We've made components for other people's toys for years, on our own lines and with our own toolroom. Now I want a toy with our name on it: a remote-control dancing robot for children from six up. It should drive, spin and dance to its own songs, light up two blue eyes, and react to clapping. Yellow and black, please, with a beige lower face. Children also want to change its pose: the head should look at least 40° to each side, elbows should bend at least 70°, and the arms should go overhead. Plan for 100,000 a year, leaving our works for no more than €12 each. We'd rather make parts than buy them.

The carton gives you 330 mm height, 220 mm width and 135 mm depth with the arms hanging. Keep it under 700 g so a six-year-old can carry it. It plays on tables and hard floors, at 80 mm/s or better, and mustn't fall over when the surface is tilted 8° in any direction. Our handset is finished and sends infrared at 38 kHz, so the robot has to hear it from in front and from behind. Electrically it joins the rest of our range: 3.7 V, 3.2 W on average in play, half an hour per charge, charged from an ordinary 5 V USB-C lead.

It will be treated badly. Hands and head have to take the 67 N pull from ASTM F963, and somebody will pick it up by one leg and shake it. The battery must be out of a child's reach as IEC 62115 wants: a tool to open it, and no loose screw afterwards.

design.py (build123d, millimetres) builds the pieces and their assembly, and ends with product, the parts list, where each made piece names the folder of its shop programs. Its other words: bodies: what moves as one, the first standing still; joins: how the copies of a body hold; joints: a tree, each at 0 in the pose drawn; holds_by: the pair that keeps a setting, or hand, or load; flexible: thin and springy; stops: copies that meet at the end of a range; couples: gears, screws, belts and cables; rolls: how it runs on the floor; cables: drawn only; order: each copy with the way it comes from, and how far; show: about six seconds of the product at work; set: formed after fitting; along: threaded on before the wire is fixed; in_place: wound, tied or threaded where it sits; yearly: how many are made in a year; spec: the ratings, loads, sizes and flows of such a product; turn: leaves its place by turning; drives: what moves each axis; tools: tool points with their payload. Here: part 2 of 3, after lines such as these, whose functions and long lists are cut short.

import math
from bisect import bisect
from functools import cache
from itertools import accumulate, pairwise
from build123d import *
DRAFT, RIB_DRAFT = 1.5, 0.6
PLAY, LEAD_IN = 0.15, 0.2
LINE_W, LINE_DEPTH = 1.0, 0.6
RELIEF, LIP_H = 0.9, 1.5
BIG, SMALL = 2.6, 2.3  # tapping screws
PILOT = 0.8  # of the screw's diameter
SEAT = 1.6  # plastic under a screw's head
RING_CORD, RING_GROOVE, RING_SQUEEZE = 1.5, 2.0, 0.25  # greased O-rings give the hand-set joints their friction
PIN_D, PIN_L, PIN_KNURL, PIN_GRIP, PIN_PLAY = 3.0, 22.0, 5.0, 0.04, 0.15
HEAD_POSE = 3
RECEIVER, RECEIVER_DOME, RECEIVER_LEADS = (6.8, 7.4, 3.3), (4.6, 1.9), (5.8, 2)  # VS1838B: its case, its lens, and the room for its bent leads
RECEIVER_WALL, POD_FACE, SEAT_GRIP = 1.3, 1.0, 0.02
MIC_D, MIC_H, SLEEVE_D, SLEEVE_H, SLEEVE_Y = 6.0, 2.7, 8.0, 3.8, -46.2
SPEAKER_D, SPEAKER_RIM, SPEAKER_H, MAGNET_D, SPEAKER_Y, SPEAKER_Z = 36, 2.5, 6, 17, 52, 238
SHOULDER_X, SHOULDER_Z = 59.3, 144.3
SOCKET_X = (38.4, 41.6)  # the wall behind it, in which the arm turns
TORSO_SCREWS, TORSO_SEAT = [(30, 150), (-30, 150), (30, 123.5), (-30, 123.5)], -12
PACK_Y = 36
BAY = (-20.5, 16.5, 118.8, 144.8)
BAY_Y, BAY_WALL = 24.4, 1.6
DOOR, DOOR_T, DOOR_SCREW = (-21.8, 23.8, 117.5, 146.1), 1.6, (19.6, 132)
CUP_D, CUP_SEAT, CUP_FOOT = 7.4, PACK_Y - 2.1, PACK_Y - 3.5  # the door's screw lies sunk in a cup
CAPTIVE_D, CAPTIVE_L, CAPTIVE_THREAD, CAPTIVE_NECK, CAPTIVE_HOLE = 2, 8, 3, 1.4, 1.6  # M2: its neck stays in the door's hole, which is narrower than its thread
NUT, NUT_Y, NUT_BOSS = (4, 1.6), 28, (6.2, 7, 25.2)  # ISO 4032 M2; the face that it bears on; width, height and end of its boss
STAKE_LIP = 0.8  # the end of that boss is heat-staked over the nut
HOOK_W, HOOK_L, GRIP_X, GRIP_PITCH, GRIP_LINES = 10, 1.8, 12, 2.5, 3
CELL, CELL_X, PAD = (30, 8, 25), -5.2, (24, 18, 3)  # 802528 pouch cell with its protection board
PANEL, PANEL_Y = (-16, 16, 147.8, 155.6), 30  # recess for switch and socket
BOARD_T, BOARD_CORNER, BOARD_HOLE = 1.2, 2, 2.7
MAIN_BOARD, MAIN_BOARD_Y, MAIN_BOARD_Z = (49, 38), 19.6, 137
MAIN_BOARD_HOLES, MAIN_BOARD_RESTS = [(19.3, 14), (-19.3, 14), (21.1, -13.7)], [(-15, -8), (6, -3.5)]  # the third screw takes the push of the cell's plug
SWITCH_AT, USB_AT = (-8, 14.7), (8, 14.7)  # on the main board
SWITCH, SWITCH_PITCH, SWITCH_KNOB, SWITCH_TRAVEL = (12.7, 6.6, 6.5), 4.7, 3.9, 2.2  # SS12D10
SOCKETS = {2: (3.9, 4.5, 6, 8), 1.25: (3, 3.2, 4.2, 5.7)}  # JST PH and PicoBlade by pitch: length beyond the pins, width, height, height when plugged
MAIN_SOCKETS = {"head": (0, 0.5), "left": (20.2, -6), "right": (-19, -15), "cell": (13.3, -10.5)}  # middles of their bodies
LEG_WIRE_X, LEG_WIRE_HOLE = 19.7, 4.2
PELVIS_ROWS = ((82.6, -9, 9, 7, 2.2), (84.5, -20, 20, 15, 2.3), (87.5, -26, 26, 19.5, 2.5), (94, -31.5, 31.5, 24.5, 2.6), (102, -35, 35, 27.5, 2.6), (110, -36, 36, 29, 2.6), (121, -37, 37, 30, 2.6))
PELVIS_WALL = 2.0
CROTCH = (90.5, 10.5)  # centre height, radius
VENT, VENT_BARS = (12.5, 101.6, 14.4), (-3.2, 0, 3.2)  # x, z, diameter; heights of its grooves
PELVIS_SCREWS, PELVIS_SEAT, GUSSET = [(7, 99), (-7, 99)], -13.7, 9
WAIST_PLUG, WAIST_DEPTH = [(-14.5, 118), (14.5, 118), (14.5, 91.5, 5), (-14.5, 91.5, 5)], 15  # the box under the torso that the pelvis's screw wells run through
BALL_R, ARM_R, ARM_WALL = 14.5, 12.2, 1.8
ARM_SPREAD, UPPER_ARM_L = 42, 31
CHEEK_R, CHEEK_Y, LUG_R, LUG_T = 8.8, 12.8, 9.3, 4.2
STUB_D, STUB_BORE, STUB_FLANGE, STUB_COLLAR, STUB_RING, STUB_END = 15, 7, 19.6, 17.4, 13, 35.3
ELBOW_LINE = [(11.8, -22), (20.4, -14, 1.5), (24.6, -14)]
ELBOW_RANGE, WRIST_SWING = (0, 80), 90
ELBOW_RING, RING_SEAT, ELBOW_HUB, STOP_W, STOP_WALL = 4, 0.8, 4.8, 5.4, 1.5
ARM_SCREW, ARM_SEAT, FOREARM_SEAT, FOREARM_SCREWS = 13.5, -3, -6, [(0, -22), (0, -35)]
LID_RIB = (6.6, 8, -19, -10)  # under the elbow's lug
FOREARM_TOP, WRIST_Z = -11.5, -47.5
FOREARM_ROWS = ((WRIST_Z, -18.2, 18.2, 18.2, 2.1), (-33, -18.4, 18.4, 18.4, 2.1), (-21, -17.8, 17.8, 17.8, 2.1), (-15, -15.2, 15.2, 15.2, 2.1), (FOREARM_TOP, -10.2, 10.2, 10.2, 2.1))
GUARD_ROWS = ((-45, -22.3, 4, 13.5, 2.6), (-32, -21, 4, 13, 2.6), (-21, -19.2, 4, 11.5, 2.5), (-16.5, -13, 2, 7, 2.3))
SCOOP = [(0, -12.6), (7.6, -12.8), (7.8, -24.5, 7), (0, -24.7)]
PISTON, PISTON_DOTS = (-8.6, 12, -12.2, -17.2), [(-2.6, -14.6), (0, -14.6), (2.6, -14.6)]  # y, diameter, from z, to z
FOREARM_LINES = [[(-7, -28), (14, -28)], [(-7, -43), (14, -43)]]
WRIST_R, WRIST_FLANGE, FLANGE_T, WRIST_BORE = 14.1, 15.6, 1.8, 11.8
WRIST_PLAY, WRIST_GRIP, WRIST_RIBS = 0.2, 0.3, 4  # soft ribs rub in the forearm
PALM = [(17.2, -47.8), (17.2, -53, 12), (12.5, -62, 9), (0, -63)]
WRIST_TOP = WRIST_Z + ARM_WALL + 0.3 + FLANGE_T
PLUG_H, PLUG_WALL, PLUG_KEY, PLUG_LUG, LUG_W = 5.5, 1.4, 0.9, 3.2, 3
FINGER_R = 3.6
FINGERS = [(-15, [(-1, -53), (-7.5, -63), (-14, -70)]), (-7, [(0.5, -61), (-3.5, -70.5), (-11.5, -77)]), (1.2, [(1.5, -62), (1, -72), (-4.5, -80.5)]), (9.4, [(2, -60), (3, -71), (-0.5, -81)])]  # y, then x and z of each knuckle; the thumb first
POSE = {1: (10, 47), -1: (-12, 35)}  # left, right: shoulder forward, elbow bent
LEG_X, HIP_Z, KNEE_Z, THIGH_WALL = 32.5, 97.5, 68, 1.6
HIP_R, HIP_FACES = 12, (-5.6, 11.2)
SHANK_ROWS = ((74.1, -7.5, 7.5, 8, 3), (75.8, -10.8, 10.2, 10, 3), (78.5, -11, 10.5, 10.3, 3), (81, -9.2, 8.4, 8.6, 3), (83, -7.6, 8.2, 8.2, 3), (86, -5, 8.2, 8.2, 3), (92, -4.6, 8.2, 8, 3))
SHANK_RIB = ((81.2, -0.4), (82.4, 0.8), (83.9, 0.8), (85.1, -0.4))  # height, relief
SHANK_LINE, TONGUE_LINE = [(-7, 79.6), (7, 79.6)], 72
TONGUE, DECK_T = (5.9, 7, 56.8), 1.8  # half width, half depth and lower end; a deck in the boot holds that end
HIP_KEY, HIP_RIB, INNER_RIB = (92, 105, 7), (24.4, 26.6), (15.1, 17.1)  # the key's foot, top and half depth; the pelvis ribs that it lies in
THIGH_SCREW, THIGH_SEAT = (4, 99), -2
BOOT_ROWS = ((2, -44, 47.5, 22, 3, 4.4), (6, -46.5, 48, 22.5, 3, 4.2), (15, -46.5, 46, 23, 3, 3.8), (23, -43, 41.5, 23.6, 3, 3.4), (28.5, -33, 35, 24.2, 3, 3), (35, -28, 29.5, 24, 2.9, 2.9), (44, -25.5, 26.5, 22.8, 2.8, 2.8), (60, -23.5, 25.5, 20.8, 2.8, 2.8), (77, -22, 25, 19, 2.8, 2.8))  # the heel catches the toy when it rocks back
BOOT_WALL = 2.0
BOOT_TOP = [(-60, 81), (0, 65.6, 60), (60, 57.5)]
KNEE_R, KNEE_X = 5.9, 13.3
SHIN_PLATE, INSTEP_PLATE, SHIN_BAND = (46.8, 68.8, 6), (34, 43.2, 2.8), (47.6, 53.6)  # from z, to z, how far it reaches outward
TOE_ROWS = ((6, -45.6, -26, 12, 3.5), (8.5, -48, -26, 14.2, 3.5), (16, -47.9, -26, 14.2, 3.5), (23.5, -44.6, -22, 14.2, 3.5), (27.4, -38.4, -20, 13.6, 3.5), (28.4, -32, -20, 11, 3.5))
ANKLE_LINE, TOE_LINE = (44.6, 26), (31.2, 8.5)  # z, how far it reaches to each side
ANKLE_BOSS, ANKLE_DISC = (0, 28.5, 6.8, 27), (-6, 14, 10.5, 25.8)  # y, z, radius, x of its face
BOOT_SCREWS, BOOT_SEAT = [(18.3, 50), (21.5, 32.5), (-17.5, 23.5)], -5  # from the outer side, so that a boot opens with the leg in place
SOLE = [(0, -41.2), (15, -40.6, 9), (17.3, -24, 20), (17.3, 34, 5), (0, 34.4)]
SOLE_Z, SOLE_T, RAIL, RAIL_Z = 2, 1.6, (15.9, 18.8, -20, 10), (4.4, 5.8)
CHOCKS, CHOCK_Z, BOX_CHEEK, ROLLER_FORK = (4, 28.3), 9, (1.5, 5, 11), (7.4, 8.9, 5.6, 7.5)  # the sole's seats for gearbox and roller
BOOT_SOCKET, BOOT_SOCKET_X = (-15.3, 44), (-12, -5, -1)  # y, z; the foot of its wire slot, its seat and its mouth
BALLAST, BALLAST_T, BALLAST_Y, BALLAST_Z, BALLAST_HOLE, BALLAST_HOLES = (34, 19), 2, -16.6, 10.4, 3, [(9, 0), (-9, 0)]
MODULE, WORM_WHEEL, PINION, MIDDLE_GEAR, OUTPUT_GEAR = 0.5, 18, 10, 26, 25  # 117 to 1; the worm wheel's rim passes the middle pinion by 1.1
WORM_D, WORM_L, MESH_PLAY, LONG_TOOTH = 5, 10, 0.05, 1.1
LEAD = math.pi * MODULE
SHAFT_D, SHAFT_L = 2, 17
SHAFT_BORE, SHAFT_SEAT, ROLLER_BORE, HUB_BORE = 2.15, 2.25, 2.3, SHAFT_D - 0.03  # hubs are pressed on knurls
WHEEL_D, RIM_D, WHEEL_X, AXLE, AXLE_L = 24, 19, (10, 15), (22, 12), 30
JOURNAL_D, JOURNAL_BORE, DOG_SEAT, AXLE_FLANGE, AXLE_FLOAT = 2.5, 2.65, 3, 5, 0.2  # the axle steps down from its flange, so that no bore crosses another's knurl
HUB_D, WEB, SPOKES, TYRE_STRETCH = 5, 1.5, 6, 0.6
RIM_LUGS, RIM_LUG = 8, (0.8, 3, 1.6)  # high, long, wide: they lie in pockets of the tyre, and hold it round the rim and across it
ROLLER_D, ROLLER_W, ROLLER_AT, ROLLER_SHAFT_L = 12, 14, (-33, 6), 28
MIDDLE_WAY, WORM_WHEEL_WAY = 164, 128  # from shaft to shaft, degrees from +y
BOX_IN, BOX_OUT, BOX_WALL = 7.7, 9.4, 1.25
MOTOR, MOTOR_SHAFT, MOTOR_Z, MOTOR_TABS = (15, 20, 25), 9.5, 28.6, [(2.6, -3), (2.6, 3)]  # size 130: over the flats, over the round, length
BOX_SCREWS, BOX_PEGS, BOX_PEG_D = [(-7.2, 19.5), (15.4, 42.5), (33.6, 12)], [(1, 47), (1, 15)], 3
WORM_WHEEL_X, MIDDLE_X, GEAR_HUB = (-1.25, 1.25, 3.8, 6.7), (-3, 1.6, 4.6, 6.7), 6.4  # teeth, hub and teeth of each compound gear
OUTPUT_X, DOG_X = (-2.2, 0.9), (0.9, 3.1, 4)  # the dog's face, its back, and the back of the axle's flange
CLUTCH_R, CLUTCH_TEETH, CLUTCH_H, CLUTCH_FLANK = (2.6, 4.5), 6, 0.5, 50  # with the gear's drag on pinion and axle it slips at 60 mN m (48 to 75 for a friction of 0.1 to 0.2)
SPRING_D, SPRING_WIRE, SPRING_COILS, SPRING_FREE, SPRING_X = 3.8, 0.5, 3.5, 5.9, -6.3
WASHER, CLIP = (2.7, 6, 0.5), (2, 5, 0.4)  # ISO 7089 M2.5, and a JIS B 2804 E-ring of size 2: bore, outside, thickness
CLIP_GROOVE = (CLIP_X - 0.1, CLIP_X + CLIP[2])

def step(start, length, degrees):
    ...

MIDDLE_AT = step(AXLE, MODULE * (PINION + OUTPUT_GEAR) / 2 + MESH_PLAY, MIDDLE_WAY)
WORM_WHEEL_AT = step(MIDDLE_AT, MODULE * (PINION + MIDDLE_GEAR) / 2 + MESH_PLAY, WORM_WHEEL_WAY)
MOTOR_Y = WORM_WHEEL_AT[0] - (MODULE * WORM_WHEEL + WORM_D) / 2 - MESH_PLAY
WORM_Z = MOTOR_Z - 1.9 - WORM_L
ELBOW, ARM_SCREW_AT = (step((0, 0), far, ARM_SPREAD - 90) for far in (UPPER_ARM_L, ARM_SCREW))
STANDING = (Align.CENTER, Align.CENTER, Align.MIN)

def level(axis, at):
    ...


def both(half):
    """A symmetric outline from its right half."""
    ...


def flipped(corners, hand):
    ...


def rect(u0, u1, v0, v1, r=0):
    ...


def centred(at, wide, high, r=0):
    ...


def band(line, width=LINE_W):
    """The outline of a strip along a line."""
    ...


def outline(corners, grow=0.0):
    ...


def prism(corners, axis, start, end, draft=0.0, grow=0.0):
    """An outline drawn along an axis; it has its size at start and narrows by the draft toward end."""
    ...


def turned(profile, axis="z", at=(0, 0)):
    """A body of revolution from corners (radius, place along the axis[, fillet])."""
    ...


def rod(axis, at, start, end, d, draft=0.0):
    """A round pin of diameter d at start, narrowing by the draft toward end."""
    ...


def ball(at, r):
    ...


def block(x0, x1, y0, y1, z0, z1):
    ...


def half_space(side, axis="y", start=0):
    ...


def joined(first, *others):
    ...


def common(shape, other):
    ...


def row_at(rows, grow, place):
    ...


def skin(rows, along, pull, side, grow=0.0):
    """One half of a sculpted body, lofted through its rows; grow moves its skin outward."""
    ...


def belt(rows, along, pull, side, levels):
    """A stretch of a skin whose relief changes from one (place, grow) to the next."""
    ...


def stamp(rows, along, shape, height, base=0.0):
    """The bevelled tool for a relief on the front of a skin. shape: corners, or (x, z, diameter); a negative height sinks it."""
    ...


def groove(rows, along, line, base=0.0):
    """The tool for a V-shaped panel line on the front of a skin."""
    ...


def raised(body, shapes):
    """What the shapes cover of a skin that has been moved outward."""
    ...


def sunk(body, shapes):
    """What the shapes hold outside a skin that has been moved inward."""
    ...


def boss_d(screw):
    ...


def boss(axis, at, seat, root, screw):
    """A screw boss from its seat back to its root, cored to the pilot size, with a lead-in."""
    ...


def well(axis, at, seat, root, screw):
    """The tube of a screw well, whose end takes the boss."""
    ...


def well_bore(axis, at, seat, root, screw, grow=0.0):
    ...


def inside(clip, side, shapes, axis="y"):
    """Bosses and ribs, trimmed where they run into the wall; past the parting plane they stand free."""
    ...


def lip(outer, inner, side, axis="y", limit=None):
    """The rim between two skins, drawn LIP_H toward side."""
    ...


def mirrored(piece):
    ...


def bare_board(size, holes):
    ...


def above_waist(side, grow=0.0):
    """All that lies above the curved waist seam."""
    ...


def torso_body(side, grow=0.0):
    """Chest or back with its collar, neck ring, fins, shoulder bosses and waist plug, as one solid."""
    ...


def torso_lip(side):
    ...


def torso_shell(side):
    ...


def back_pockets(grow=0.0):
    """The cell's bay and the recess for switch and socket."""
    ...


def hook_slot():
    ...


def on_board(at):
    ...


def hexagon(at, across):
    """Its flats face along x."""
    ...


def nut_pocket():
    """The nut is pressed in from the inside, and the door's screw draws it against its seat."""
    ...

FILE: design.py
@cache
def moulded_back_shell():
    ledge, corner = PACK_Y - DOOR_T, on_board(MAIN_BOARD_HOLES[2])
    posts = [*(well("y", at, TORSO_SEAT, 35, BIG) for at in TORSO_SCREWS), *(boss("y", on_board(at), MAIN_BOARD_Y, PACK_Y, SMALL) for at in MAIN_BOARD_HOLES),
             prism(centred(corner, 7.4, 3.8), "y", BAY_Y - 1, ledge, -RIB_DRAFT).cut(rod("y", corner, MAIN_BOARD_Y, PACK_Y, boss_d(SMALL) - 1.4)),  # ties the third boss to both walls
             *(rod("y", on_board(at), BAY_Y - 1, MAIN_BOARD_Y, 2.2, 2) for at in MAIN_BOARD_RESTS), prism(rect(*DOOR, 2), "y", PACK_Y, ledge - 1.4, 1, 0.9),
             rod("y", DOOR_SCREW, PACK_Y, CUP_FOOT - 1.4, CUP_D + 3, 1), prism(centred(DOOR_SCREW, *NUT_BOSS[:2], 2), "y", CUP_FOOT, NUT_BOSS[2], RIB_DRAFT)]
    with BuildPart() as back:
        add(torso_shell(1))
        add(inside(torso_body(1, -1.3), 1, posts + back_pockets(BAY_WALL)))
        add([*back_pockets(), prism(rect(*DOOR, 2), "y", ledge, PACK_Y + 1, 0, PLAY), hook_slot()], mode=Mode.SUBTRACT)
        add([well_bore("y", at, TORSO_SEAT, 38, BIG) for at in TORSO_SCREWS], mode=Mode.SUBTRACT)
        add([rod("y", DOOR_SCREW, ledge, CUP_FOOT, CUP_D + 0.6, 1), rod("y", DOOR_SCREW, CUP_FOOT, NUT_Y, CAPTIVE_D + 0.6, DRAFT), nut_pocket()], mode=Mode.SUBTRACT)
        with BuildSketch(level("y", PANEL_Y + 0.5)):
            with Locations(on_board(SWITCH_AT)):
                Rectangle(SWITCH_KNOB + SWITCH_TRAVEL + 1, SWITCH_KNOB + 1)
            with Locations(on_board(USB_AT)):
                SlotOverall(9.8, 4)
        extrude(amount=3, mode=Mode.SUBTRACT)
        add(prism(centred(on_board(MAIN_SOCKETS["cell"]), 5.4, 8.8), "y", BAY_Y + 0.5, BAY_Y - 3), mode=Mode.SUBTRACT)
        add(torso_lip(1), mode=Mode.SUBTRACT)
    return back.part


def make_back_shell():  # the staked lip backs the nut against the push of a screwdriver
    (wide, high, end), low, (x, z) = NUT_BOSS, NUT_Y - NUT[1], DOOR_SCREW
    with BuildPart() as back:
        add(moulded_back_shell())
        add(prism(hexagon(DOOR_SCREW, NUT[0] + 0.4), "y", low, low - STAKE_LIP))
        add([prism(rect(BAY[1] + BAY_WALL + 0.1, x + wide / 2 + 0.2, z - high / 2 - 0.2, z + high / 2 + 0.2), "y", low - STAKE_LIP, end - 0.2), rod("y", DOOR_SCREW, low, end, CAPTIVE_D + 0.6)], mode=Mode.SUBTRACT)
    return back.part


def make_battery_door():
    under, edge, z = PACK_Y - DOOR_T, DOOR[0], DOOR_SCREW[1]
    with BuildPart() as door:
        with BuildSketch(level("y", PACK_Y)):
            with Locations((edge, DOOR[2])):
                RectangleRounded(DOOR[1] - edge, DOOR[3] - DOOR[2], 2, align=Align.MIN)
        extrude(amount=DOOR_T)
        add(rod("y", DOOR_SCREW, under, CUP_FOOT, CUP_D, 3))
        with Locations(Plane((DOOR_SCREW[0], PACK_Y, z), z_dir=(0, 1, 0))):
            CounterBoreHole(CAPTIVE_HOLE / 2, CAPTIVE_D + 0.4, PACK_Y - CUP_SEAT)
        with BuildSketch(Plane.XY.offset(z)):  # hook
            Polygon((edge - HOOK_L, under - 0.6), (edge - HOOK_L, under - 1.6), (edge + 1.1, under - 1.6), (edge + 1.1, under), (edge, under), (edge, under - 0.6), align=None)
        extrude(amount=HOOK_W / 2, both=True)
        with BuildSketch(level("y", PACK_Y)):  # thumb grip
            with Locations((GRIP_X, z)):
                with GridLocations(GRIP_PITCH, 0, GRIP_LINES, 1):
                    SlotOverall(HOOK_W, 1.2, rotation=90)
        extrude(amount=LINE_DEPTH, mode=Mode.SUBTRACT)
    return door.part


def make_foam_pad():  # drawn free: it gives 1 against the cell
    with BuildPart() as pad:
        with BuildSketch():
            RectangleRounded(*PAD[:2], 2)
        extrude(amount=PAD[2])
    return pad.part


def make_main_board():
    return bare_board(MAIN_BOARD, MAIN_BOARD_HOLES)


def pelvis_skin(side, grow=0.0):
    rows = PELVIS_ROWS if side < 0 else tuple((z, a, b, depth * 0.88, full) for z, a, b, depth, full in PELVIS_ROWS)
    return skin(rows, "z", "y", side, grow)


@cache
def pelvis_body(side, grow=0.0):
    return pelvis_skin(side, grow).fuse(common(ball((0, 0, CROTCH[0]), CROTCH[1] + grow), half_space(side)))


def pelvis_notches(side):
    """Room for the hip barrels and their keys, and all above the waist."""
    r, (low, high, deep) = HIP_R + 0.3, HIP_KEY
    arch = prism([(-r - 0.5, 70), (r + 0.5, 70), (r, HIP_Z + r, r - 0.2), (-r, HIP_Z + r, r - 0.2)], "x", -50, 50)
    hips = [common(arch, prism(flipped(rect(HIP_RIB[1], 45, 60, 120), h), "y", 0, side * 15, 1)) for h in (1, -1)]
    keys = [prism(flipped(rect(INNER_RIB[0] - 1, HIP_RIB[1] + 1, low, high), h), "y", 0, side * (deep + 0.05), 1, 0.1) for h in (1, -1)]
    return [above_waist(side, PLAY), *hips, *keys]


@cache
def pelvis_shell(side):
    ribs = [prism(flipped(rect(near + 0.1, far - 0.1, 80, 125), h), "y", 0, side * 30, -RIB_DRAFT) for near, far in (HIP_RIB, INNER_RIB) for h in (1, -1)]
    ribs += [prism(rect(x - 0.7, x + 0.7, z + up * 1.9, z + up * GUSSET), "y", side * (WAIST_DEPTH + 0.1), side * 32, -RIB_DRAFT) for x, z in PELVIS_SCREWS for up in (1, -1)]  # they also hold the waist plug
    posts = [(boss if side < 0 else well)("y", at, PELVIS_SEAT, side * 32, BIG) for at in PELVIS_SCREWS]
    with BuildPart() as shell:
        add(pelvis_body(side))
        add(pelvis_body(side, -PELVIS_WALL), mode=Mode.SUBTRACT)
        add(inside(pelvis_body(side, -1.2), side, ribs + posts))
        add(pelvis_notches(side), mode=Mode.SUBTRACT)
    return shell.part


def make_front_pelvis():
    x, z, d = VENT
    chord = lambda up: math.sqrt((d / 2 - 1.9) ** 2 - up**2)
    bars = [groove(PELVIS_ROWS, "z", [(h * x - chord(up), z + up), (h * x + chord(up), z + up)], RELIEF) for h in (1, -1) for up in VENT_BARS]
    with BuildPart() as pelvis:
        add(pelvis_shell(-1))
        add(raised(pelvis_skin(-1, RELIEF), [stamp(PELVIS_ROWS, "z", (h * x, z, d), RELIEF) for h in (1, -1)]).cut(pelvis_skin(-1, -0.8)))
        add(bars, mode=Mode.SUBTRACT)
    return pelvis.part


def make_rear_pelvis():
    with BuildPart() as pelvis:
        add(pelvis_shell(1))
        add([well_bore("y", at, PELVIS_SEAT, 34, BIG) for at in PELVIS_SCREWS], mode=Mode.SUBTRACT)
    return pelvis.part


# ---------------------------------------------------------------- Arms, drawn for the left side
def cheek(side, grow=0.0):
    return turned([(0, 0), (CHEEK_R + grow, 0), (CHEEK_R - 0.2 + grow, side * (CHEEK_Y - 1.4 + grow * 0.8), 3.2 + grow), (0, side * (CHEEK_Y + grow))], "y", ELBOW)


@cache
def upper_arm_body(side, grow=0.0):
    r, end = ARM_R + grow, UPPER_ARM_L - 0.8 + grow
    tube = Rot(0, -ARM_SPREAD, 0) * turned([(0, -4), (r - 0.3, -4), (r + 0.7, -19, 40), (r - 0.3, 1 - end, 3.6 + grow), (0, -end)])
    return common(joined(ball((0, 0, 0), BALL_R + grow), tube), half_space(side)).fuse(cheek(side, grow))


def elbow_slot(side):
    """The gap between the cheeks, in which the forearm's lug swings."""
    r, (straight, bent) = LUG_R + 0.4, (ARM_SPREAD - 90 - a for a in ELBOW_RANGE)
    fan = [step(ELBOW, r, straight + 90), step(step(ELBOW, r, straight + 90), 20, straight), step(ELBOW, 30, (straight + bent) / 2), step(step(ELBOW, r, bent - 90), 20, bent), step(ELBOW, r, bent - 90)]
    return joined(prism(fan, "y", 0, side * (LUG_T + PLAY), 0, -0.1), rod("y", ELBOW, 0, side * (LUG_T + PLAY), 2 * r))


def stub_bore():
    end, wall, r = STUB_END - SHOULDER_X, SOCKET_X[1] - SHOULDER_X, STUB_BORE / 2
    return turned([(0, end - 1), (r, end - 1), (r, wall - 0.5), (r + 2.2, wall + 2.5), (r + 2.2, -9), (0, -9)], "x")


@cache
def upper_arm(side):
    inner, outer, end = (x - SHOULDER_X for x in (*SOCKET_X, STUB_END))
    r, ring, groove = STUB_D / 2, (inner + outer) / 2, RING_GROOVE / 2
    stub = turned([(0, end), (STUB_FLANGE / 2, end + 0.2), (STUB_FLANGE / 2, inner - 0.25), (r, inner - 0.2, 0.4), (r, ring - groove - 0.05),
                   (STUB_RING / 2, ring - groove, RING_CORD / 2), (STUB_RING / 2, ring + groove, RING_CORD / 2), (r, ring + groove + 0.05),
                   (r, outer + PLAY, 0.4), (STUB_COLLAR / 2, outer + PLAY + 0.05), (STUB_COLLAR / 2, -10), (0, -10)], "x")  # its groove and roots are rounded, for a pull on the hand
    face, up = side * (LUG_T + PLAY), ARM_SPREAD + 90
    rib = lambda a, b, wide, start, draft=-RIB_DRAFT: prism(band([a, b], wide), "y", start, side * 14, draft)
    floor = step(ELBOW, LUG_R + 1.6, up)
    features = [(boss if side < 0 else well)("y", ARM_SCREW_AT, ARM_SEAT, side * 16, SMALL), rod("y", ELBOW, face, side * 14, 7.2 if side < 0 else 6.2, -1),
                rib(step(ELBOW, 2, up), step(ELBOW, ELBOW_HUB + 1, up), 2.4, face), rib(step(floor, 14, up + 90), step(floor, 14, up - 90), 1.6, 0)]
    stop = rib(step(ELBOW, ELBOW_HUB + 0.2, up), floor, STOP_W, 0).cut(rib(step(ELBOW, ELBOW_HUB + 0.2 + STOP_WALL, up), step(floor, 1, up), STOP_W - 2 * STOP_WALL, 0, RIB_DRAFT))  # the elbow's cored stop
    with BuildPart() as arm:
        add(upper_arm_body(side))
        add(common(stub, half_space(side)))
        add(upper_arm_body(side, -ARM_WALL), mode=Mode.SUBTRACT)
        add(inside(upper_arm_body(side, -1), side, features))
        add([elbow_slot(side), stub_bore()], mode=Mode.SUBTRACT)
        add(inside(upper_arm_body(side, -1), side, [stop]))
        if side > 0:
            add([rod("y", ELBOW, 0, 14, PIN_D - PIN_GRIP), well_bore("y", ARM_SCREW_AT, ARM_SEAT, 16, SMALL)], mode=Mode.SUBTRACT)
        else:
            add(rod("y", ELBOW, 0, CHEEK_Y - PIN_L - 1.4, PIN_D + PIN_PLAY), mode=Mode.SUBTRACT)
            add(sunk(upper_arm_body(side, -0.5), [prism(band(ELBOW_LINE), "y", -LUG_T - 1, -CHEEK_Y - 2, -1)]), mode=Mode.SUBTRACT)
    return arm.part


def make_left_upper_arm_front():
    return upper_arm(-1)


def make_left_upper_arm_rear():
    return upper_arm(1)


def make_right_upper_arm_front():
    return mirrored(upper_arm(-1))


def make_right_upper_arm_rear():
    return mirrored(upper_arm(1))


def forearm_barrel(side, grow=0.0):
    return skin(FOREARM_ROWS, "z", "y", side, grow)


@cache
def forearm_body(side, grow=0.0):
    return forearm_barrel(side, grow).fuse(skin(GUARD_ROWS, "z", "y", side, grow))


def wrist_hole():
    return rod("z", (0, 0), WRIST_Z - 1, WRIST_Z + ARM_WALL + 0.6, 2 * (WRIST_R + WRIST_PLAY))


def stop_gap(side):
    """The sector cut from the forearm's lug, in which the upper arm's stop travels."""
    (straight, bent), half = (90 + a for a in ELBOW_RANGE), STOP_W / 2 + 0.04
    ends = step((0, 0), half, straight - 90), step((0, 0), half, bent + 90)
    sector = [ends[0], step(ends[0], 14, straight), step((0, 0), 20, (straight + bent) / 2), step(ends[1], 14, bent), ends[1]]
    return prism(sector, "y", 0, side * (LUG_T + 1), -RIB_DRAFT).cut(rod("y", (0, 0), 0, side * (LUG_T + 2), 2 * ELBOW_HUB, 1))


@cache
def forearm(side):
    features = [(boss if side < 0 else well)("y", at, FOREARM_SEAT, side * 20, SMALL) for at in FOREARM_SCREWS]
    features += [prism(flipped(rect(*LID_RIB), h), "y", 0, side * 20, -RIB_DRAFT) for h in (1, -1)]
    if side > 0:  # ledges that stop the wrist
        features += [prism(flipped(rect(WRIST_BORE, 25, WRIST_TOP + 0.8, WRIST_TOP + 2.6), h), "y", LUG_W / 2, 20, -RIB_DRAFT) for h in (1, -1)]
    with BuildPart() as arm:
        add(forearm_body(side))
        with BuildSketch(Plane.XZ):
            Circle(LUG_R)
            Rectangle(2 * LUG_R - 0.6, 1.2 - FOREARM_TOP, align=(Align.CENTER, Align.MAX))
        extrude(amount=-side * LUG_T, taper=1)
        add(forearm_body(side, -ARM_WALL), mode=Mode.SUBTRACT)
        add(inside(forearm_body(side, -1.2), side, features))
        add([wrist_hole(), stop_gap(side), rod("y", (0, 0), -LUG_T - 1, LUG_T + 1, PIN_D + PIN_PLAY)], mode=Mode.SUBTRACT)
        if side > 0:
            add([well_bore("y", at, FOREARM_SEAT, 20, SMALL) for at in FOREARM_SCREWS], mode=Mode.SUBTRACT)
        else:
            add(rod("y", (0, 0), -LUG_T - 1, RING_SEAT - LUG_T, ELBOW_RING + 2 * RING_CORD + 0.5), mode=Mode.SUBTRACT)  # the friction ring's seat
            add(sunk(forearm_barrel(side, -0.7), [stamp(FOREARM_ROWS, "z", both(SCOOP), -0.7)]), mode=Mode.SUBTRACT)
            add([groove(FOREARM_ROWS, "z", line) for line in FOREARM_LINES], mode=Mode.SUBTRACT)
            y, d, top, low = PISTON
            add(turned([(0, top), (d / 2, top - 0.3, 0.5), (d / 2, low + 0.3), (0, low)], "z", (0, y)).cut(forearm_barrel(side, -1.2)))
            add([rod("y", at, y - d / 2 - 1, y - d / 2 + 0.9, 1.6, 12) for at in PISTON_DOTS], mode=Mode.SUBTRACT)
    return arm.part


def make_left_forearm_front():
    return forearm(-1)


def make_left_forearm_rear():
    return forearm(1)


def make_right_forearm_front():
    return mirrored(forearm(-1))


def make_right_forearm_rear():
    return mirrored(forearm(1))


def palm_room(top):
    return turned([(0, top), (WRIST_BORE + 0.1, top), (WRIST_BORE - 0.3, -58.5, 6), (0, -60)])


def wrist_key(reach=WRIST_FLANGE + 1):
    """The lug of the wrist plug: it lies in a notch of the hand's flange, and meets the forearm's ledges."""
    return block(-LUG_W / 2, LUG_W / 2, 1.2 - WRIST_BORE, -reach, WRIST_TOP - PLUG_KEY, WRIST_TOP + PLUG_LUG)


def finger(y, knuckles):
    bones = []
    for k, (a, b) in enumerate(pairwise(Vector(x, y, z) for x, z in knuckles)):
        r = FINGER_R - 0.2 - 0.25 * k
        bones.append(Solid.make_cone(r, r - 0.25, (b - a).length, Plane(a, (0, 1, 0), b - a)))
    return [*bones, *(ball((x, y, z), FINGER_R - 0.25 * k) for k, (x, z) in enumerate(knuckles))]


@cache
def make_left_hand():
    top, under = WRIST_TOP, WRIST_TOP - FLANGE_T
    with BuildPart() as hand:
        add(turned([(0, top), (WRIST_FLANGE, top - 0.1), (WRIST_FLANGE, under + 0.1), (WRIST_R, under), (WRIST_R, PALM[0][1] + 0.1), *PALM]))
        with Locations((0, 0, WRIST_Z - 0.8)):
            with PolarLocations(WRIST_R + WRIST_PLAY + WRIST_GRIP - 1, WRIST_RIBS):
                Cylinder(1, ARM_WALL + 1.6, align=STANDING)
        for y, knuckles in FINGERS:
            add(finger(y, knuckles))
        add([palm_room(top + 6), wrist_key()], mode=Mode.SUBTRACT)
    return hand.part


def make_right_hand():
    return mirrored(make_left_hand())


def make_wrist_plug():  # keeps the soft wrist round and tight in the forearm
    r, top, low = WRIST_BORE + 0.3, WRIST_TOP, WRIST_TOP - PLUG_H
    with BuildPart() as plug:
        with BuildSketch(Plane.XZ):
            Polygon((0, top), (0, top - PLUG_WALL), (r - PLUG_WALL - 0.08, top - PLUG_WALL), (r - PLUG_WALL, low), (r - 0.5, low), (r - 0.08, low + 0.5), (r, top - PLUG_KEY), (r, top), align=None)
        revolve(axis=Axis.Z)
        add(wrist_key(WRIST_FLANGE - 0.3))
    return plug.part


def steel_pin(d, length):
    with BuildPart() as pin:
        Cylinder(d / 2, length, align=STANDING)
        chamfer(pin.edges().filter_by(GeomType.CIRCLE), d / 10)
    return pin.part


def make_hinge_pin():  # elbow and knee; knurled at its upper end
    return steel_pin(PIN_D, PIN_L)


# ---------------------------------------------------------------- Legs, drawn for the left side
@cache
def thigh_body(side, grow=0.0):
    (inner, outer), r, (wide, deep, low), (foot, top, key) = HIP_FACES, HIP_R + grow, TONGUE, HIP_KEY
    barrel = turned([(0, inner - grow), (r, inner - grow + 0.25), (r, 4.5 + grow / 2, 5 + grow), (r - 4.5 - grow / 2, outer + grow - 0.2, 2.5 + grow), (0, outer + grow)], "x", (0, HIP_Z))
    tongue = prism(rect(-wide - grow, wide + grow, low - 3 * (grow < 0), 77), "y", 0, side * (deep + grow), 1)
    stub = prism(rect(INNER_RIB[0] - LEG_X - grow, 0, foot - grow, top + grow), "y", 0, side * (key + grow), 1)
    return common(barrel, half_space(side)).fuse(skin(SHANK_ROWS, "z", "y", side, grow), tongue, stub)


def thigh_notches():
    """The knee pin's hole, and the way out for the motor's wires."""
    return [rod("x", (0, KNEE_Z), -8, 8, PIN_D + PIN_PLAY), rod("z", (LEG_WIRE_X - LEG_X, 0), HIP_KEY[1] - 3, HIP_KEY[1] + 1, LEG_WIRE_HOLE)]


@cache
def thigh(side):
    (foot, top, key), x, wide = HIP_KEY, HIP_RIB[0] - LEG_X - 0.1, TONGUE[0]
    pads = [prism(flipped(rect(wide - 2 * THIGH_WALL, wide, KNEE_Z - 3, KNEE_Z + 3), h), "y", 0, side * 8, -RIB_DRAFT) for h in (1, -1)]  # round the knee pin
    with BuildPart() as leg:
        add(thigh_body(side))
        add(prism(rect(x - 1.8, x, foot + 1, top + 2), "y", 0, side * (key + 1.6), 1))  # flange behind the pelvis rib
        add(belt(SHANK_ROWS, "z", "y", side, SHANK_RIB))
        add(thigh_body(side, -THIGH_WALL), mode=Mode.SUBTRACT)
        add(inside(thigh_body(side, -0.9), side, [(boss if side < 0 else well)("y", THIGH_SCREW, THIGH_SEAT, side * 14, SMALL), *pads]))
        add(thigh_notches(), mode=Mode.SUBTRACT)
        if side > 0:
            add(well_bore("y", THIGH_SCREW, THIGH_SEAT, 14, SMALL), mode=Mode.SUBTRACT)
        else:
            notch = [(-TONGUE[1] - 0.3, TONGUE_LINE - LINE_W), (LINE_DEPTH - TONGUE[1], TONGUE_LINE), (-TONGUE[1] - 0.3, TONGUE_LINE + LINE_W)]
            add([groove(SHANK_ROWS, "z", SHANK_LINE), prism(notch, "x", -wide - 1, wide + 1)], mode=Mode.SUBTRACT)
    return leg.part


def make_left_thigh_front():
    return thigh(-1)


def make_left_thigh_rear():
    return thigh(1)


def make_right_thigh_front():
    return mirrored(thigh(-1))


def make_right_thigh_rear():
    return mirrored(thigh(1))


def boot_skin(side, grow=0.0):
    return skin(BOOT_ROWS, "z", "x", side, grow)


def under_boot_top(side, grow=0.0):
    return prism([*BOOT_TOP, (60, -10), (-60, -10)], "x", -side, side * 40, 1, grow)


@cache
def boot_body(side, grow=0.0):
    y, z, r, x = ANKLE_DISC if side > 0 else ANKLE_BOSS
    disc = turned([(0, side * 17), (r + grow, side * 17), (r + grow - 0.2, side * (x - 2.4 + grow / 2)), (r - 2.2 + grow * 0.6, side * (x + grow - 0.2), 2), (0, side * (x + grow))], "x", (y, z))
    cheek_r, end = KNEE_R + grow * 0.8, side * (KNEE_X + grow * 0.8)
    knee = turned([(0, 0), (cheek_r, 0), (cheek_r - 0.2, end, 3.2 + grow), (0, end)], "x", (0, KNEE_Z))
    way_in = [prism(rect(-3, 3, KNEE_Z - 8, KNEE_Z), "x", 0, end - side * 1.5, 1)] if grow else []
    return common(boot_skin(side, grow), under_boot_top(side, grow)).fuse(disc, knee, *way_in)


def tongue_slot(side):
    wide, deep, low = TONGUE
    return prism(rect(-deep - 0.1, deep + 0.1, low - 1, 80), "x", 0, side * (wide + PLAY), 0.6)


def sole_opening():
    return prism(both(SOLE), "z", 0, SOLE_Z + BOOT_WALL + 0.6, 0, PLAY)


def boot_lip(side):
    near, far = (1.05, 1.95) if side > 0 else (0.92, 2.6)
    more = 0.4 * (side < 0)
    return lip(boot_skin(1, -near), boot_skin(1, -far), -1, "x", block(-5, 5, -60, 60, 9 - more, 55 + more))


def boot_plate(side, low, high, reach, height=RELIEF):
    """A bevelled plate on the front of the boot, which runs round its inner side."""
    edge = height + 0.6
    levels = [(low, -0.4), *((low + edge + (high - low - 2 * edge) * k / 2, height) for k in range(3)), (high, -0.4)]
    front = row_at(BOOT_ROWS, 0.0, (low + high) / 2)[1]
    plan = [(-30, front - 7), (reach - 3, front - 7), (reach + 3, front + 7), (reach + 3, -4), (-30, -4)]
    return common(belt(BOOT_ROWS, "z", "x", side, levels), common(prism(plan, "z", low - 1, high + 1), under_boot_top(side, -0.3)))


def boot_line(side, z, reach):
    levels = [(z - 1.2, 0.4), (z, -0.6), (z + 1.2, 0.4)]
    return block(0, side * reach, -40, -12, z - 1.1, z + 1.1).cut(belt(BOOT_ROWS, "z", "x", side, levels))


def socket_holder():
    """A tube in the inner half that grips the socket of the motor's leads; they are laid into the slot in its top."""
    (high, wide, *_), (foot, seat, mouth), (y, z) = socket_size(2, 2), BOOT_SOCKET_X, BOOT_SOCKET
    rooms = [prism(centred(BOOT_SOCKET, wide, high), "x", seat, mouth + 1, -RIB_DRAFT, -SEAT_GRIP), prism(centred(BOOT_SOCKET, wide - 1, high - 1), "x", seat, -28, RIB_DRAFT),
             prism(rect(y - 1.1, y + 1.1, z, z + high), "x", foot, mouth + 1, -RIB_DRAFT)]
    return prism(centred(BOOT_SOCKET, wide, high, 0.4), "x", mouth, -27, -RIB_DRAFT, 1.1).cut(*rooms)

@cache
def boot(side):
    wide, _, low = TONGUE
    hole = lambda at, d, start, outside, taper: turned([(d / 2 + 0.3, side * start), (outside / 2, side * start), (outside / 2 + 0.22, side * 28), (d / 2 - taper, side * 28), (d / 2, side * (start + 0.3))], "x", at)
    features = [
        *((boss if side < 0 else well)("x", at, BOOT_SEAT, side * 28, BIG) for at in BOOT_SCREWS),
        *(hole(at, BOX_PEG_D + 0.25, BOX_OUT + 0.1, 5.8, 0.2) for at in BOX_PEGS),
        hole(ROLLER_AT, ROLLER_BORE, ROLLER_FORK[1] + 0.4, 4.2, 0.22), *([socket_holder()] if side < 0 else []),
        rod("x", (0, KNEE_Z), side * (wide + PLAY), side * 15, 5.2, -1),
        prism(rect(-30, 30, low, low + DECK_T), "x", 0, side * 24, -RIB_DRAFT),
        prism(rect(RAIL[2], RAIL[3], RAIL_Z[1] + PLAY, RAIL_Z[1] + PLAY + 1.2), "x", side * (RAIL[1] - 1.6), side * 24, -RIB_DRAFT)]
    with BuildPart() as shell:
        add(boot_body(side))
        add([boot_plate(side, *SHIN_PLATE), boot_plate(side, *INSTEP_PLATE), skin(TOE_ROWS, "z", "x", side)])
        if side < 0:
            add(boot_plate(side, *SHIN_BAND, 5, 1.7))
        add([boot_line(side, *ANKLE_LINE), boot_line(side, *TOE_LINE)], mode=Mode.SUBTRACT)
        add([boot_body(side, -BOOT_WALL), sole_opening()], mode=Mode.SUBTRACT)
        add(inside(boot_body(side, -1.0), side, features, "x"))
        add(tongue_slot(side), mode=Mode.SUBTRACT)
        if side < 0:
            add(rod("x", (0, KNEE_Z), 0, -15, PIN_D - PIN_GRIP), mode=Mode.SUBTRACT)
        else:
            add([rod("x", (0, KNEE_Z), 0, PIN_L - KNEE_X + 2, PIN_D + PIN_PLAY), *(well_bore("x", at, BOOT_SEAT, 30, BIG) for at in BOOT_SCREWS)], mode=Mode.SUBTRACT)
        add(boot_lip(side), mode=Mode.ADD if side > 0 else Mode.SUBTRACT)
    return shell.part


def make_left_boot_inner():
    return boot(-1)


def make_left_boot_outer():
    return boot(1)


def make_right_boot_inner():
    return mirrored(boot(-1))


def make_right_boot_outer():
    return mirrored(boot(1))


def make_sole():  # gearbox and roller stand on it while the boot is closed round them
    top, (thick, long, high), (near, far, wide, tip), (y, z) = SOLE_Z + SOLE_T, BOX_CHEEK, ROLLER_FORK, ROLLER_AT
    belly = prism(box_outline(), "x", -BOX_OUT - 0.2, BOX_OUT + 0.2, 0, BOX_WALL + 0.05)
    chocks = [prism(centred((0, at), 2 * reach, 1.3), "z", top, CHOCK_Z, RIB_DRAFT).cut(belly) for at, reach in zip(CHOCKS, (BOX_OUT + 1, BOX_IN))]
    cheeks = [prism(centred((h * (BOX_OUT + thick / 2), CHOCKS[0]), thick, long), "z", top, high, DRAFT) for h in (1, -1)]
    slot = prism([(y - ROLLER_BORE / 2 + 0.1, z - SHAFT_D / 2), (y + ROLLER_BORE / 2 - 0.1, z - SHAFT_D / 2), (y + ROLLER_BORE / 2 + 0.2, tip), (y - ROLLER_BORE / 2 - 0.2, tip)], "x", -far - 1, far + 1)
    forks = [prism(flipped(rect(near, far, y - wide / 2, y + wide / 2), h), "z", top, tip, 1).cut(slot) for h in (1, -1)]
    with BuildPart() as sole:
        add(prism(both(SOLE), "z", SOLE_Z, top))
        for h in (1, -1):
            add(prism(flipped([(RAIL[0], top), (SOLE[3][0], top), (SOLE[3][0], RAIL_Z[0]), (RAIL[1], RAIL_Z[0]), (RAIL[1], RAIL_Z[1]), (RAIL[0], RAIL_Z[1])], h), "y", *RAIL[2:]))
        add([boss("z", (u, BALLAST_Y + v), BALLAST_Z, top, BIG) for u, v in BALLAST_HOLES])
        add(chocks + cheeks + forks)
        with BuildSketch(Plane.XY.offset(SOLE_Z)):
            with Locations(*((h * sum(WHEEL_X) / 2, AXLE[0]) for h in (1, -1))):
                RectangleRounded(WHEEL_X[1] - WHEEL_X[0] + 1.4, 19, 1)
            with Locations((0, y)):
                RectangleRounded(2 * near, ROLLER_D + 0.6, 1)
        extrude(amount=SOLE_T, mode=Mode.SUBTRACT)
    return sole.part


def make_ballast_plate():
    with BuildPart() as plate:
        with BuildSketch():
            RectangleRounded(*BALLAST, 2)
            with Locations(*BALLAST_HOLES):
                Circle(BALLAST_HOLE / 2, mode=Mode.SUBTRACT)
        extrude(amount=BALLAST_T)
    return plate.part


# ---------------------------------------------------------------- Boot drive. Wheels and gears are drawn along z, which lies across the boot
def box_outline():
    """The inside of the gearbox, seen from the side: the motor's pocket above the gear room."""
    front, back, top = MOTOR_Y - MOTOR[1] / 2 - PLAY, MOTOR_Y + MOTOR[1] / 2 + PLAY, MOTOR_Z + MOTOR[2] + PLAY
    reach, floor = MODULE * (OUTPUT_GEAR + 2) / 2 + 0.2, MOTOR_Z - 1.3
    return [(front, top), (front, floor), (MOTOR_Y - 3.6, floor), (MOTOR_Y - 3.6, 14.5, 2), (8.5, AXLE[1] - reach, 5), (AXLE[0] + reach, AXLE[1] - reach, 6), (AXLE[0] + reach, AXLE[1] + reach - 1, 6), (13.6, floor + 0.4), (back, floor + 0.4), (back, top)]


def box_notches(side):
    """The seat of the motor's nose, and the way out for its tail and tabs."""
    top = MOTOR_Z + MOTOR[2]
    return [rod("z", (0, MOTOR_Y), MOTOR_Z - 2, MOTOR_Z + 1, 6.15), prism(rect(MOTOR_Y - 7, MOTOR_Y + 7, top - 1, top + 3), "x", 0, side * 5.5, 1)]


def gearbox(side):
    pads = [(WORM_WHEEL_AT, WORM_WHEEL_X[0], WORM_WHEEL_X[-1]), (MIDDLE_AT, MIDDLE_X[0], MIDDLE_X[-1])]
    with BuildPart() as box:
        add(prism(box_outline(), "x", 0, side * BOX_OUT, 0.7, BOX_WALL + 0.05))
        for at in BOX_SCREWS:
            root = at[0] + math.copysign(3, MOTOR_Y - at[0]), at[1]
            deep = side * (SEAT if side > 0 else 8)
            add([rod("x", at, 0, deep, boss_d(SMALL) + 0.4, 1), prism(centred(root, 4.4, 4.4), "x", 0, deep, 1)])
        add([turned([(0, side * 9), (BOX_PEG_D / 2, side * 9), (BOX_PEG_D / 2, side * 12.1), (BOX_PEG_D / 2 - 0.3, side * 12.4), (0, side * 12.4)], "x", at) for at in BOX_PEGS])
        add(prism(box_outline(), "x", 0, side * BOX_IN, 0.7, 0.05), mode=Mode.SUBTRACT)
        add(prism(rect(MOTOR_Y - MOTOR[1] / 2 - 1, MOTOR_Y + MOTOR[1] / 2 + 1, MOTOR_Z - 1.4, MOTOR_Z - 0.1), "x", 0, side * 8, -RIB_DRAFT))  # the motor's shelf
        for at, low, high in pads:
            add(rod("x", at, (low - 0.2) if side < 0 else (high + 0.2), side * 8, 4.2, -RIB_DRAFT))
            add(rod("x", at, 0, side * (SHAFT_L / 2 + 0.1), SHAFT_SEAT, RIB_DRAFT), mode=Mode.SUBTRACT)
        add([*box_notches(side), rod("x", AXLE, 0, side * 10, JOURNAL_BORE)], mode=Mode.SUBTRACT)
        add([rod("x", at, 0, side * 9, SMALL + 2 * PLAY if side > 0 else PILOT * SMALL + 0.04, RIB_DRAFT) for at in BOX_SCREWS], mode=Mode.SUBTRACT)
    return box.part


def make_gearbox_base():
    return gearbox(-1)


def make_gearbox_cover():
    return gearbox(1)


def spur(teeth, at, addendum=1.0):
    """The face of a gear: involute teeth of 20 degrees, the first on +x, thinned for backlash."""
    pitch, pressure = MODULE * teeth / 2, math.radians(20)
    base, root, tip = pitch * math.cos(pressure), pitch - 1.2 * MODULE, pitch + addendum * MODULE
    roll = lambda r: math.tan(math.acos(base / r)) - math.acos(base / r)
    half = lambda r: math.degrees((LEAD / 2 - 0.04) / 2 / pitch + roll(pitch) - roll(max(r, base)))
    low, edges = max(base, root + 0.05), []
    for k in range(teeth):
        spot = lambda r, way, tooth=k: step((0, 0), r, 360 * tooth / teeth + way * half(r))
        flank = (low, (2 * low + tip) / 3, tip)
        edges += [Edge.make_line(spot(root, -1), spot(low, -1)), Edge.make_three_point_arc(*(spot(r, -1) for r in flank)), Edge.make_line(spot(tip, -1), spot(tip, 1)),
                  Edge.make_three_point_arc(*(spot(r, 1) for r in flank[::-1])), Edge.make_line(spot(low, 1), spot(root, 1)), Edge.make_line(spot(root, 1), spot(root, -1, k + 1))]
    return Pos(0, 0, at) * Face(Wire(edges))


def underside(at):
    return Plane((0, 0, at), z_dir=(0, 0, -1))


def make_worm():
    tip, root, thin = WORM_D / 2 + MODULE, WORM_D / 2 - 1.1 * MODULE, 0.09  # the thread is thinned to run in straight teeth
    gap = lambda r: LEAD / 4 + thin + (r - WORM_D / 2) * math.tan(math.radians(20))
    profile = Plane.XZ * Face(outline([(root, -gap(root)), (tip + 0.1, -gap(tip + 0.1)), (tip + 0.1, gap(tip + 0.1)), (root, gap(root))]))
    groove = Solid.sweep(profile, Edge.make_helix(LEAD, LEAD, WORM_D / 2), is_frenet=True)
    with BuildPart() as worm:
        add(Rot(0, 0, 40) * turned([(0, 0), (root - 0.1, 0), (tip, 0.8), (tip, WORM_L - 0.8), (root - 0.1, WORM_L), (0, WORM_L)]))
        for turn in range(-1, 8):
            add(Pos(0, 0, turn * LEAD) * groove, mode=Mode.SUBTRACT)
        Hole(HUB_BORE / 2, WORM_L + 1)
    return worm.part


def make_worm_wheel():
    start, hub, pinion, end = WORM_WHEEL_X
    with BuildPart() as gear:
        extrude(spur(WORM_WHEEL, start, 0.8), hub - start)
        add(rod("z", (0, 0), hub, pinion, GEAR_HUB, DRAFT))
        extrude(spur(PINION, pinion, LONG_TOOTH), end - pinion)
        with Locations(underside(start)):
            CounterSinkHole(SHAFT_BORE / 2, SHAFT_BORE / 2 + LEAD_IN)
    return gear.part


def grease_well():
    return rod("z", (0, 0), MIDDLE_X[-1], MIDDLE_X[-2], SHAFT_BORE + 0.8, 2)


def make_middle_gear():
    start, hub, wheel, end = MIDDLE_X
    with BuildPart() as gear:
        extrude(spur(PINION, start, LONG_TOOTH), hub - start)
        add(rod("z", (0, 0), wheel, hub, GEAR_HUB, DRAFT))
        extrude(spur(MIDDLE_GEAR, wheel, 0.9), end - wheel)
        add(grease_well(), mode=Mode.SUBTRACT)
        with Locations(underside(start)):
            CounterSinkHole(SHAFT_BORE / 2, SHAFT_BORE / 2 + LEAD_IN)
    return gear.part


def clutch_tooth(grow=0.0):
    """A wedge with sloping flanks, which rides out of its notch under overload."""
    face, flank = DOG_X[0], CLUTCH_H * math.tan(math.radians(CLUTCH_FLANK))
    return prism([(-0.4 - flank, face), (-0.4, face - CLUTCH_H), (0.4, face - CLUTCH_H), (0.4 + flank, face)], "x", CLUTCH_R[0] - 4 * grow, CLUTCH_R[1] - 0.2 + 4 * grow, 0, grow)


def make_output_gear():
    start, end = OUTPUT_X
    with BuildPart() as gear:
        extrude(spur(OUTPUT_GEAR, start, 0.9), end - start)
        with PolarLocations(0, CLUTCH_TEETH):
            add(clutch_tooth(0.03), mode=Mode.SUBTRACT)
        with Locations((0, 0, end)):
            CounterSinkHole(JOURNAL_BORE / 2, JOURNAL_BORE / 2 + LEAD_IN)
    return gear.part


def make_clutch_dog():  # pressed on its knurl up to the axle's flange, where the spring keeps it
    (face, back, _), bore = DOG_X, DOG_SEAT - SHAFT_D + HUB_BORE
    with BuildPart() as dog:
        with BuildSketch(Plane.XY.offset(face)):
            Circle(CLUTCH_R[1])
        extrude(amount=back - face)
        with PolarLocations(0, CLUTCH_TEETH):
            add(clutch_tooth())
        with Locations((0, 0, back)):
            CounterSinkHole(bore / 2, bore / 2 + LEAD_IN)
    return dog.part


def make_clutch_spring():
    with BuildPart() as spring:
        with BuildSketch():
            Circle(SPRING_D / 2)
            Circle(SPRING_D / 2 - SPRING_WIRE, mode=Mode.SUBTRACT)
        extrude(amount=OUTPUT_X[0] - SPRING_X)
    return spring.part


def axle_profile():
    """Radius and place along the axle: wheel seat, journal, the dog's seat, flange, journal, wheel seat."""
    (face, back, flange), seat, journal, end = DOG_X, SHAFT_D / 2, JOURNAL_D / 2, AXLE_L / 2
    stop = BOX_OUT + AXLE_FLOAT + LEAD_IN
    tip = [(journal, stop - (journal - seat)), (seat, stop), (seat, end - LEAD_IN), (seat - LEAD_IN, end), (0, end)]
    middle = [(journal, face), (DOG_SEAT / 2, face + 0.4), (DOG_SEAT / 2, back), (AXLE_FLANGE / 2, back), (AXLE_FLANGE / 2, flange), (journal, flange)]
    return [*((r, -x) for r, x in tip[::-1]), *middle, *tip]


def make_axle():  # knurled under wheels and dog
    with BuildPart() as axle:
        with BuildSketch(Plane.XZ):
            Polygon(*axle_profile(), align=None)
            with Locations((CLIP[0] / 2, CLIP_GROOVE[0])):
                Rectangle(JOURNAL_D, CLIP_GROOVE[1] - CLIP_GROOVE[0], align=Align.MIN, mode=Mode.SUBTRACT)
        revolve(axis=Axis.Z)
    return axle.part


def make_gear_shaft():
    return steel_pin(SHAFT_D, SHAFT_L)


def make_roller_shaft():
    return steel_pin(SHAFT_D, ROLLER_SHAFT_L)


def rim_lug():
    (high, long, wide), middle = RIM_LUG, (WHEEL_X[1] - WHEEL_X[0]) / 2
    return block(RIM_D / 2 - 1, RIM_D / 2 + high, -long / 2, long / 2, middle - wide / 2, middle + wide / 2)


def make_wheel():
    r, hub, wide, nose = RIM_D / 2, HUB_D / 2, WHEEL_X[1] - WHEEL_X[0], BOX_OUT + AXLE_FLOAT - WHEEL_X[0]
    with BuildPart() as wheel:
        with BuildSketch(Plane.XZ):
            Polygon((0, nose), (hub - 0.1, nose), (hub, 0), (r - 0.05, 0), (r, wide / 2), (r - 0.05, wide - 0.3), (r - 0.3, wide),
                    (r - 1.3, wide), (r - 1.4, WEB), (hub, WEB), (hub - 0.1, wide), (0, wide), align=None)
        revolve(axis=Axis.Z)
        with BuildSketch(Plane.XY.offset(WEB)):
            with PolarLocations((hub + r - WEB) / 2, SPOKES):
                Rectangle(r - hub - 0.5, 1.2)
        extrude(amount=wide - WEB - 1)
        with PolarLocations(0, RIM_LUGS):
            add(rim_lug())
        with Locations(underside(nose)):  # it stops on the axle's shoulder
            CounterSinkHole(HUB_BORE / 2, HUB_BORE / 2 + LEAD_IN, counter_sink_angle=90)
    return wheel.part


def make_tyre():  # its bore is drawn free: it is stretched over the rim and its lugs
    inner = (RIM_D - TYRE_STRETCH) / 2
    with BuildPart() as tyre:
        with BuildSketch(Plane.XZ) as ring:
            with Locations((inner, 0)):
                Rectangle(WHEEL_D / 2 - inner, WHEEL_X[1] - WHEEL_X[0], align=Align.MIN)
            fillet(ring.vertices().group_by(Axis.X)[-1], 0.6)
        revolve(axis=Axis.Z)
        with PolarLocations(0, RIM_LUGS):
            add(rim_lug(), mode=Mode.SUBTRACT)
    return tyre.part


def make_roller():
    r, half = ROLLER_D / 2, ROLLER_W / 2
    with BuildPart() as roller:
        with BuildSketch(Plane.XZ):
            Polygon((0, 0), (r, 0), (r - 0.3, half - 0.4), (r - 1.6, half - 0.4), (r - 1.75, WEB / 2), (2.35, WEB / 2), (2.2, half), (0, half), align=None)
        revolve(axis=Axis.Z)
        mirror(about=Plane.XY)
        Hole(ROLLER_BORE / 2)
    return roller.part


# ---------------------------------------------------------------- Bought parts
def make_screw(d, length):
    """Pan-head tapping screw for plastics."""
    head, high = 0.95 * d, 0.83 * d
    with BuildPart() as screw:
        add(turned([(0, high), (0.64 * d, high), (head, 0.48 * d), (head, 0), (d / 2, 0), (d / 2, 0.8 * d - length), (0.1 * d, -length), (0, -length)]))
        with BuildSketch(Plane.XY.offset(high)):
            Rectangle(d, 0.22 * d)
            Rectangle(0.22 * d, d)
        extrude(amount=-0.45 * d, mode=Mode.SUBTRACT)
    return screw.part


def make_door_screw():
    """Captive pan-head screw: thread at its tip."""
    r, neck, thread = CAPTIVE_D / 2, CAPTIVE_NECK / 2, CAPTIVE_THREAD - CAPTIVE_L
    with BuildPart() as screw:
        add(turned([(0, 1.6), (1.2, 1.6), (2 * r, 0.7), (2 * r, 0), (neck, 0), (neck, thread + 0.2), (r, thread), (r, 0.25 - CAPTIVE_L), (r - 0.25, -CAPTIVE_L), (0, -CAPTIVE_L)]))
        with BuildSketch(Plane.XY.offset(1.6)):
            Rectangle(CAPTIVE_D, 0.45)
            Rectangle(0.45, CAPTIVE_D)
        extrude(amount=-0.9, mode=Mode.SUBTRACT)
    return screw.part


def make_nut():
    with BuildPart() as nut:
        with BuildSketch():
            RegularPolygon(NUT[0] / 2, 6, major_radius=False)
            Circle(CAPTIVE_D / 2, mode=Mode.SUBTRACT)
        extrude(amount=NUT[1])
    return nut.part


def make_washer(bore, outside, thick, gap=0.0):
    """With a gap toward +x, an E-clip."""
    with BuildPart() as washer:
        with BuildSketch():
            Circle(outside / 2)
            Circle(bore / 2, mode=Mode.SUBTRACT)
            if gap:
                Rectangle(outside, gap, align=(Align.MIN, Align.CENTER), mode=Mode.SUBTRACT)
        extrude(amount=thick)
    return washer.part


def make_receiver():
    """Infrared receiver, looking along z."""
    d, high = RECEIVER_DOME
    with BuildPart() as receiver:
        Box(*RECEIVER, align=STANDING)
        Cylinder(d / 2, RECEIVER[2] + high, align=STANDING)
        fillet(receiver.edges().sort_by(Axis.Z)[-1], high - 0.1)
    return receiver.part


def make_o_ring(bore):
    with BuildPart() as ring:
        Torus((bore + RING_CORD) / 2, RING_CORD / 2)
    return ring.part


def make_motor():
    """Size 130 can, its shaft pointing down from z = 0."""
    flats, across, long = MOTOR
    with BuildPart() as motor:
        with BuildSketch():
            Circle(across / 2)
            Rectangle(flats, across + 1, mode=Mode.INTERSECT)
        extrude(amount=long)
        add([rod("z", (0, 0), 0, -1.6, 6), rod("z", (0, 0), long, long + 2, 10)])
        add([block(x - 0.75, x + 0.75, y - 0.2, y + 0.2, long, long + 2.6) for x, y in MOTOR_TABS])
        add(turned([(0, -1.6), (1.03, -1.6), (1.03, 3), (6.6, 3), (6.6, 19), (1.03, 19), (1.03, long + 1.2), (0, long + 1.2)]), mode=Mode.SUBTRACT)
    return motor.part


def make_rotor():
    with BuildPart() as rotor:
        with Locations((0, 0, -MOTOR_SHAFT)):
            Cylinder(SHAFT_D / 2, MOTOR_SHAFT + MOTOR[2] + 1, align=STANDING)
        with Locations((0, 0, 3.2)):
            Cylinder(6.3, 15.6, align=STANDING)
    return rotor.part


def make_cell():
    with BuildPart() as cell:
        Box(*CELL)
        fillet(cell.edges().filter_by(Axis.X), 2)
    return cell.part


def make_speaker():
    r, magnet = SPEAKER_D / 2, MAGNET_D / 2
    with BuildPart() as speaker:
        with BuildSketch(Plane.XZ):
            Polygon((0, 1.6), (r - 2.5, 0.4), (r - 2.5, 0), (r, 0), (r, SPEAKER_RIM), (magnet, SPEAKER_RIM + 1), (magnet, SPEAKER_H), (0, SPEAKER_H), align=None)
        revolve(axis=Axis.Z)
    return speaker.part


def make_microphone():
    with BuildPart() as microphone:
        Cylinder(MIC_D / 2, MIC_H, align=STANDING)
    return microphone.part


def make_lamp():
    """5 mm LED."""
    with BuildPart() as lamp:
        Cylinder(2.9, 1, align=STANDING)
        Cylinder(2.5, 8.6, align=STANDING)
        fillet(lamp.edges().sort_by(Axis.Z)[-1], 2.4)
    return lamp.part


def socket_size(poles, pitch):
    beyond, *rest = SOCKETS[pitch]
    return (poles - 1) * pitch + beyond, *rest


def make_socket(poles, pitch):
    long, wide, high, _ = socket_size(poles, pitch)
    with BuildPart() as socket:
        Box(long, wide, high, align=STANDING)
        with BuildSketch(Plane.XY.offset(high)):
            Rectangle(long - 1.2, wide - 1.2)
            Rectangle(1.2, wide, align=(Align.CENTER, Align.MIN))  # keyway
        extrude(amount=1.2 - high, mode=Mode.SUBTRACT)
    return socket.part


def make_plug(poles, pitch):
    long, wide, high, plugged = socket_size(poles, pitch)
    with BuildPart() as plug:
        with BuildSketch(Plane.XY.offset(1.2)):
            Rectangle(long - 1.16, wide - 1.16)  # a friction lock
            Rectangle(1.1, wide / 2 - 0.1, align=(Align.CENTER, Align.MIN))
        extrude(amount=high - 1.2)
        with BuildSketch(Plane.XY.offset(high)):
            Rectangle(long, wide - 0.6)
        extrude(amount=plugged - high)
    return plug.part


def make_switch():
    travel, knob = SWITCH_TRAVEL / 2, SWITCH_KNOB / 2 + 0.05
    with BuildPart() as switch:
        Box(*SWITCH, align=STANDING)
        add([block(-3 - travel, 3 + travel, -2.55, 2.55, 1.95, 5.55), block(-knob - travel, knob + travel, -knob, knob, 5, 7)], mode=Mode.SUBTRACT)
    return switch.part


def make_switch_slider():
    knob = SWITCH_KNOB / 2
    with BuildPart() as slider:
        add([block(-3, 3, -2.5, 2.5, 2, 5.5), block(-knob, knob, -knob, knob, 5.5, SWITCH[2] + 8)])
    return slider.part


def make_usb_socket():
    """USB-C receptacle: mouth 8.34 x 2.56."""
    with BuildPart() as socket:
        with BuildSketch():
            SlotOverall(8.94, 3.16)
        extrude(amount=10.5)
        with BuildSketch(Plane.XY.offset(10.5)):
            SlotOverall(8.34, 2.56)
            Rectangle(6.7, 0.7, mode=Mode.SUBTRACT)
        extrude(amount=-6.2, mode=Mode.SUBTRACT)
    return socket.part


# ---------------------------------------------------------------- Places
HANDS = {"left": 1, "right": -1}
X, Y, Z = Vector(1, 0, 0), Vector(0, 1, 0), Vector(0, 0, 1)
HEAD = Rot(0, 0, HEAD_POSE)


def facing(at, way):
    """A place whose z points that way."""
    return Location(Plane(at, Y if abs(way.X) > 0.5 else X, way))


def in_head(at, way):
    return HEAD * facing(at, way)


def shoulder(h):
    return Pos(h * SHOULDER_X, 0, SHOULDER_Z) * Rot(-POSE[h][0], 0, 0)


def elbow(h):
    """The friction ring presses the forearm's lug against the rear cheek."""
    return shoulder(h) * Pos(h * ELBOW[0], PLAY, ELBOW[1]) * Rot(0, h * (POSE[h][1] - ARM_SPREAD), 0)


def across(h, at, x=0.0, turn=0.0):
    """A place on a shaft that lies across a boot."""
    return facing((h * LEG_X + x, *at), X) * Rot(0, 0, turn)


def spot(place, *at):
    return list((place * Pos(*at)).position)


def way(place, direction):
    return list((place * Pos(direction)).position - place.position)


def meshed(turn, teeth, line, other_teeth):
    """The turn at which a gear stands in the gaps of the one before it."""
    return line + 180 + 180 / other_teeth - (turn - line) * teeth / other_teeth


MIDDLE_TURN = meshed(0, OUTPUT_GEAR, MIDDLE_WAY, PINION)
WORM_WHEEL_TURN = meshed(MIDDLE_TURN, MIDDLE_GEAR, WORM_WHEEL_WAY, PINION)
WORM_TURN = 90 - 360 * (WORM_WHEEL_AT[1] - WORM_Z) / LEAD + (WORM_WHEEL_TURN - 180) * WORM_WHEEL
MAIN_TOP = facing((0, MAIN_BOARD_Y - BOARD_T, MAIN_BOARD_Z), -Y)
MAIN_REAR = lambda at: facing((at[0], MAIN_BOARD_Y, MAIN_BOARD_Z + at[1]), Y)
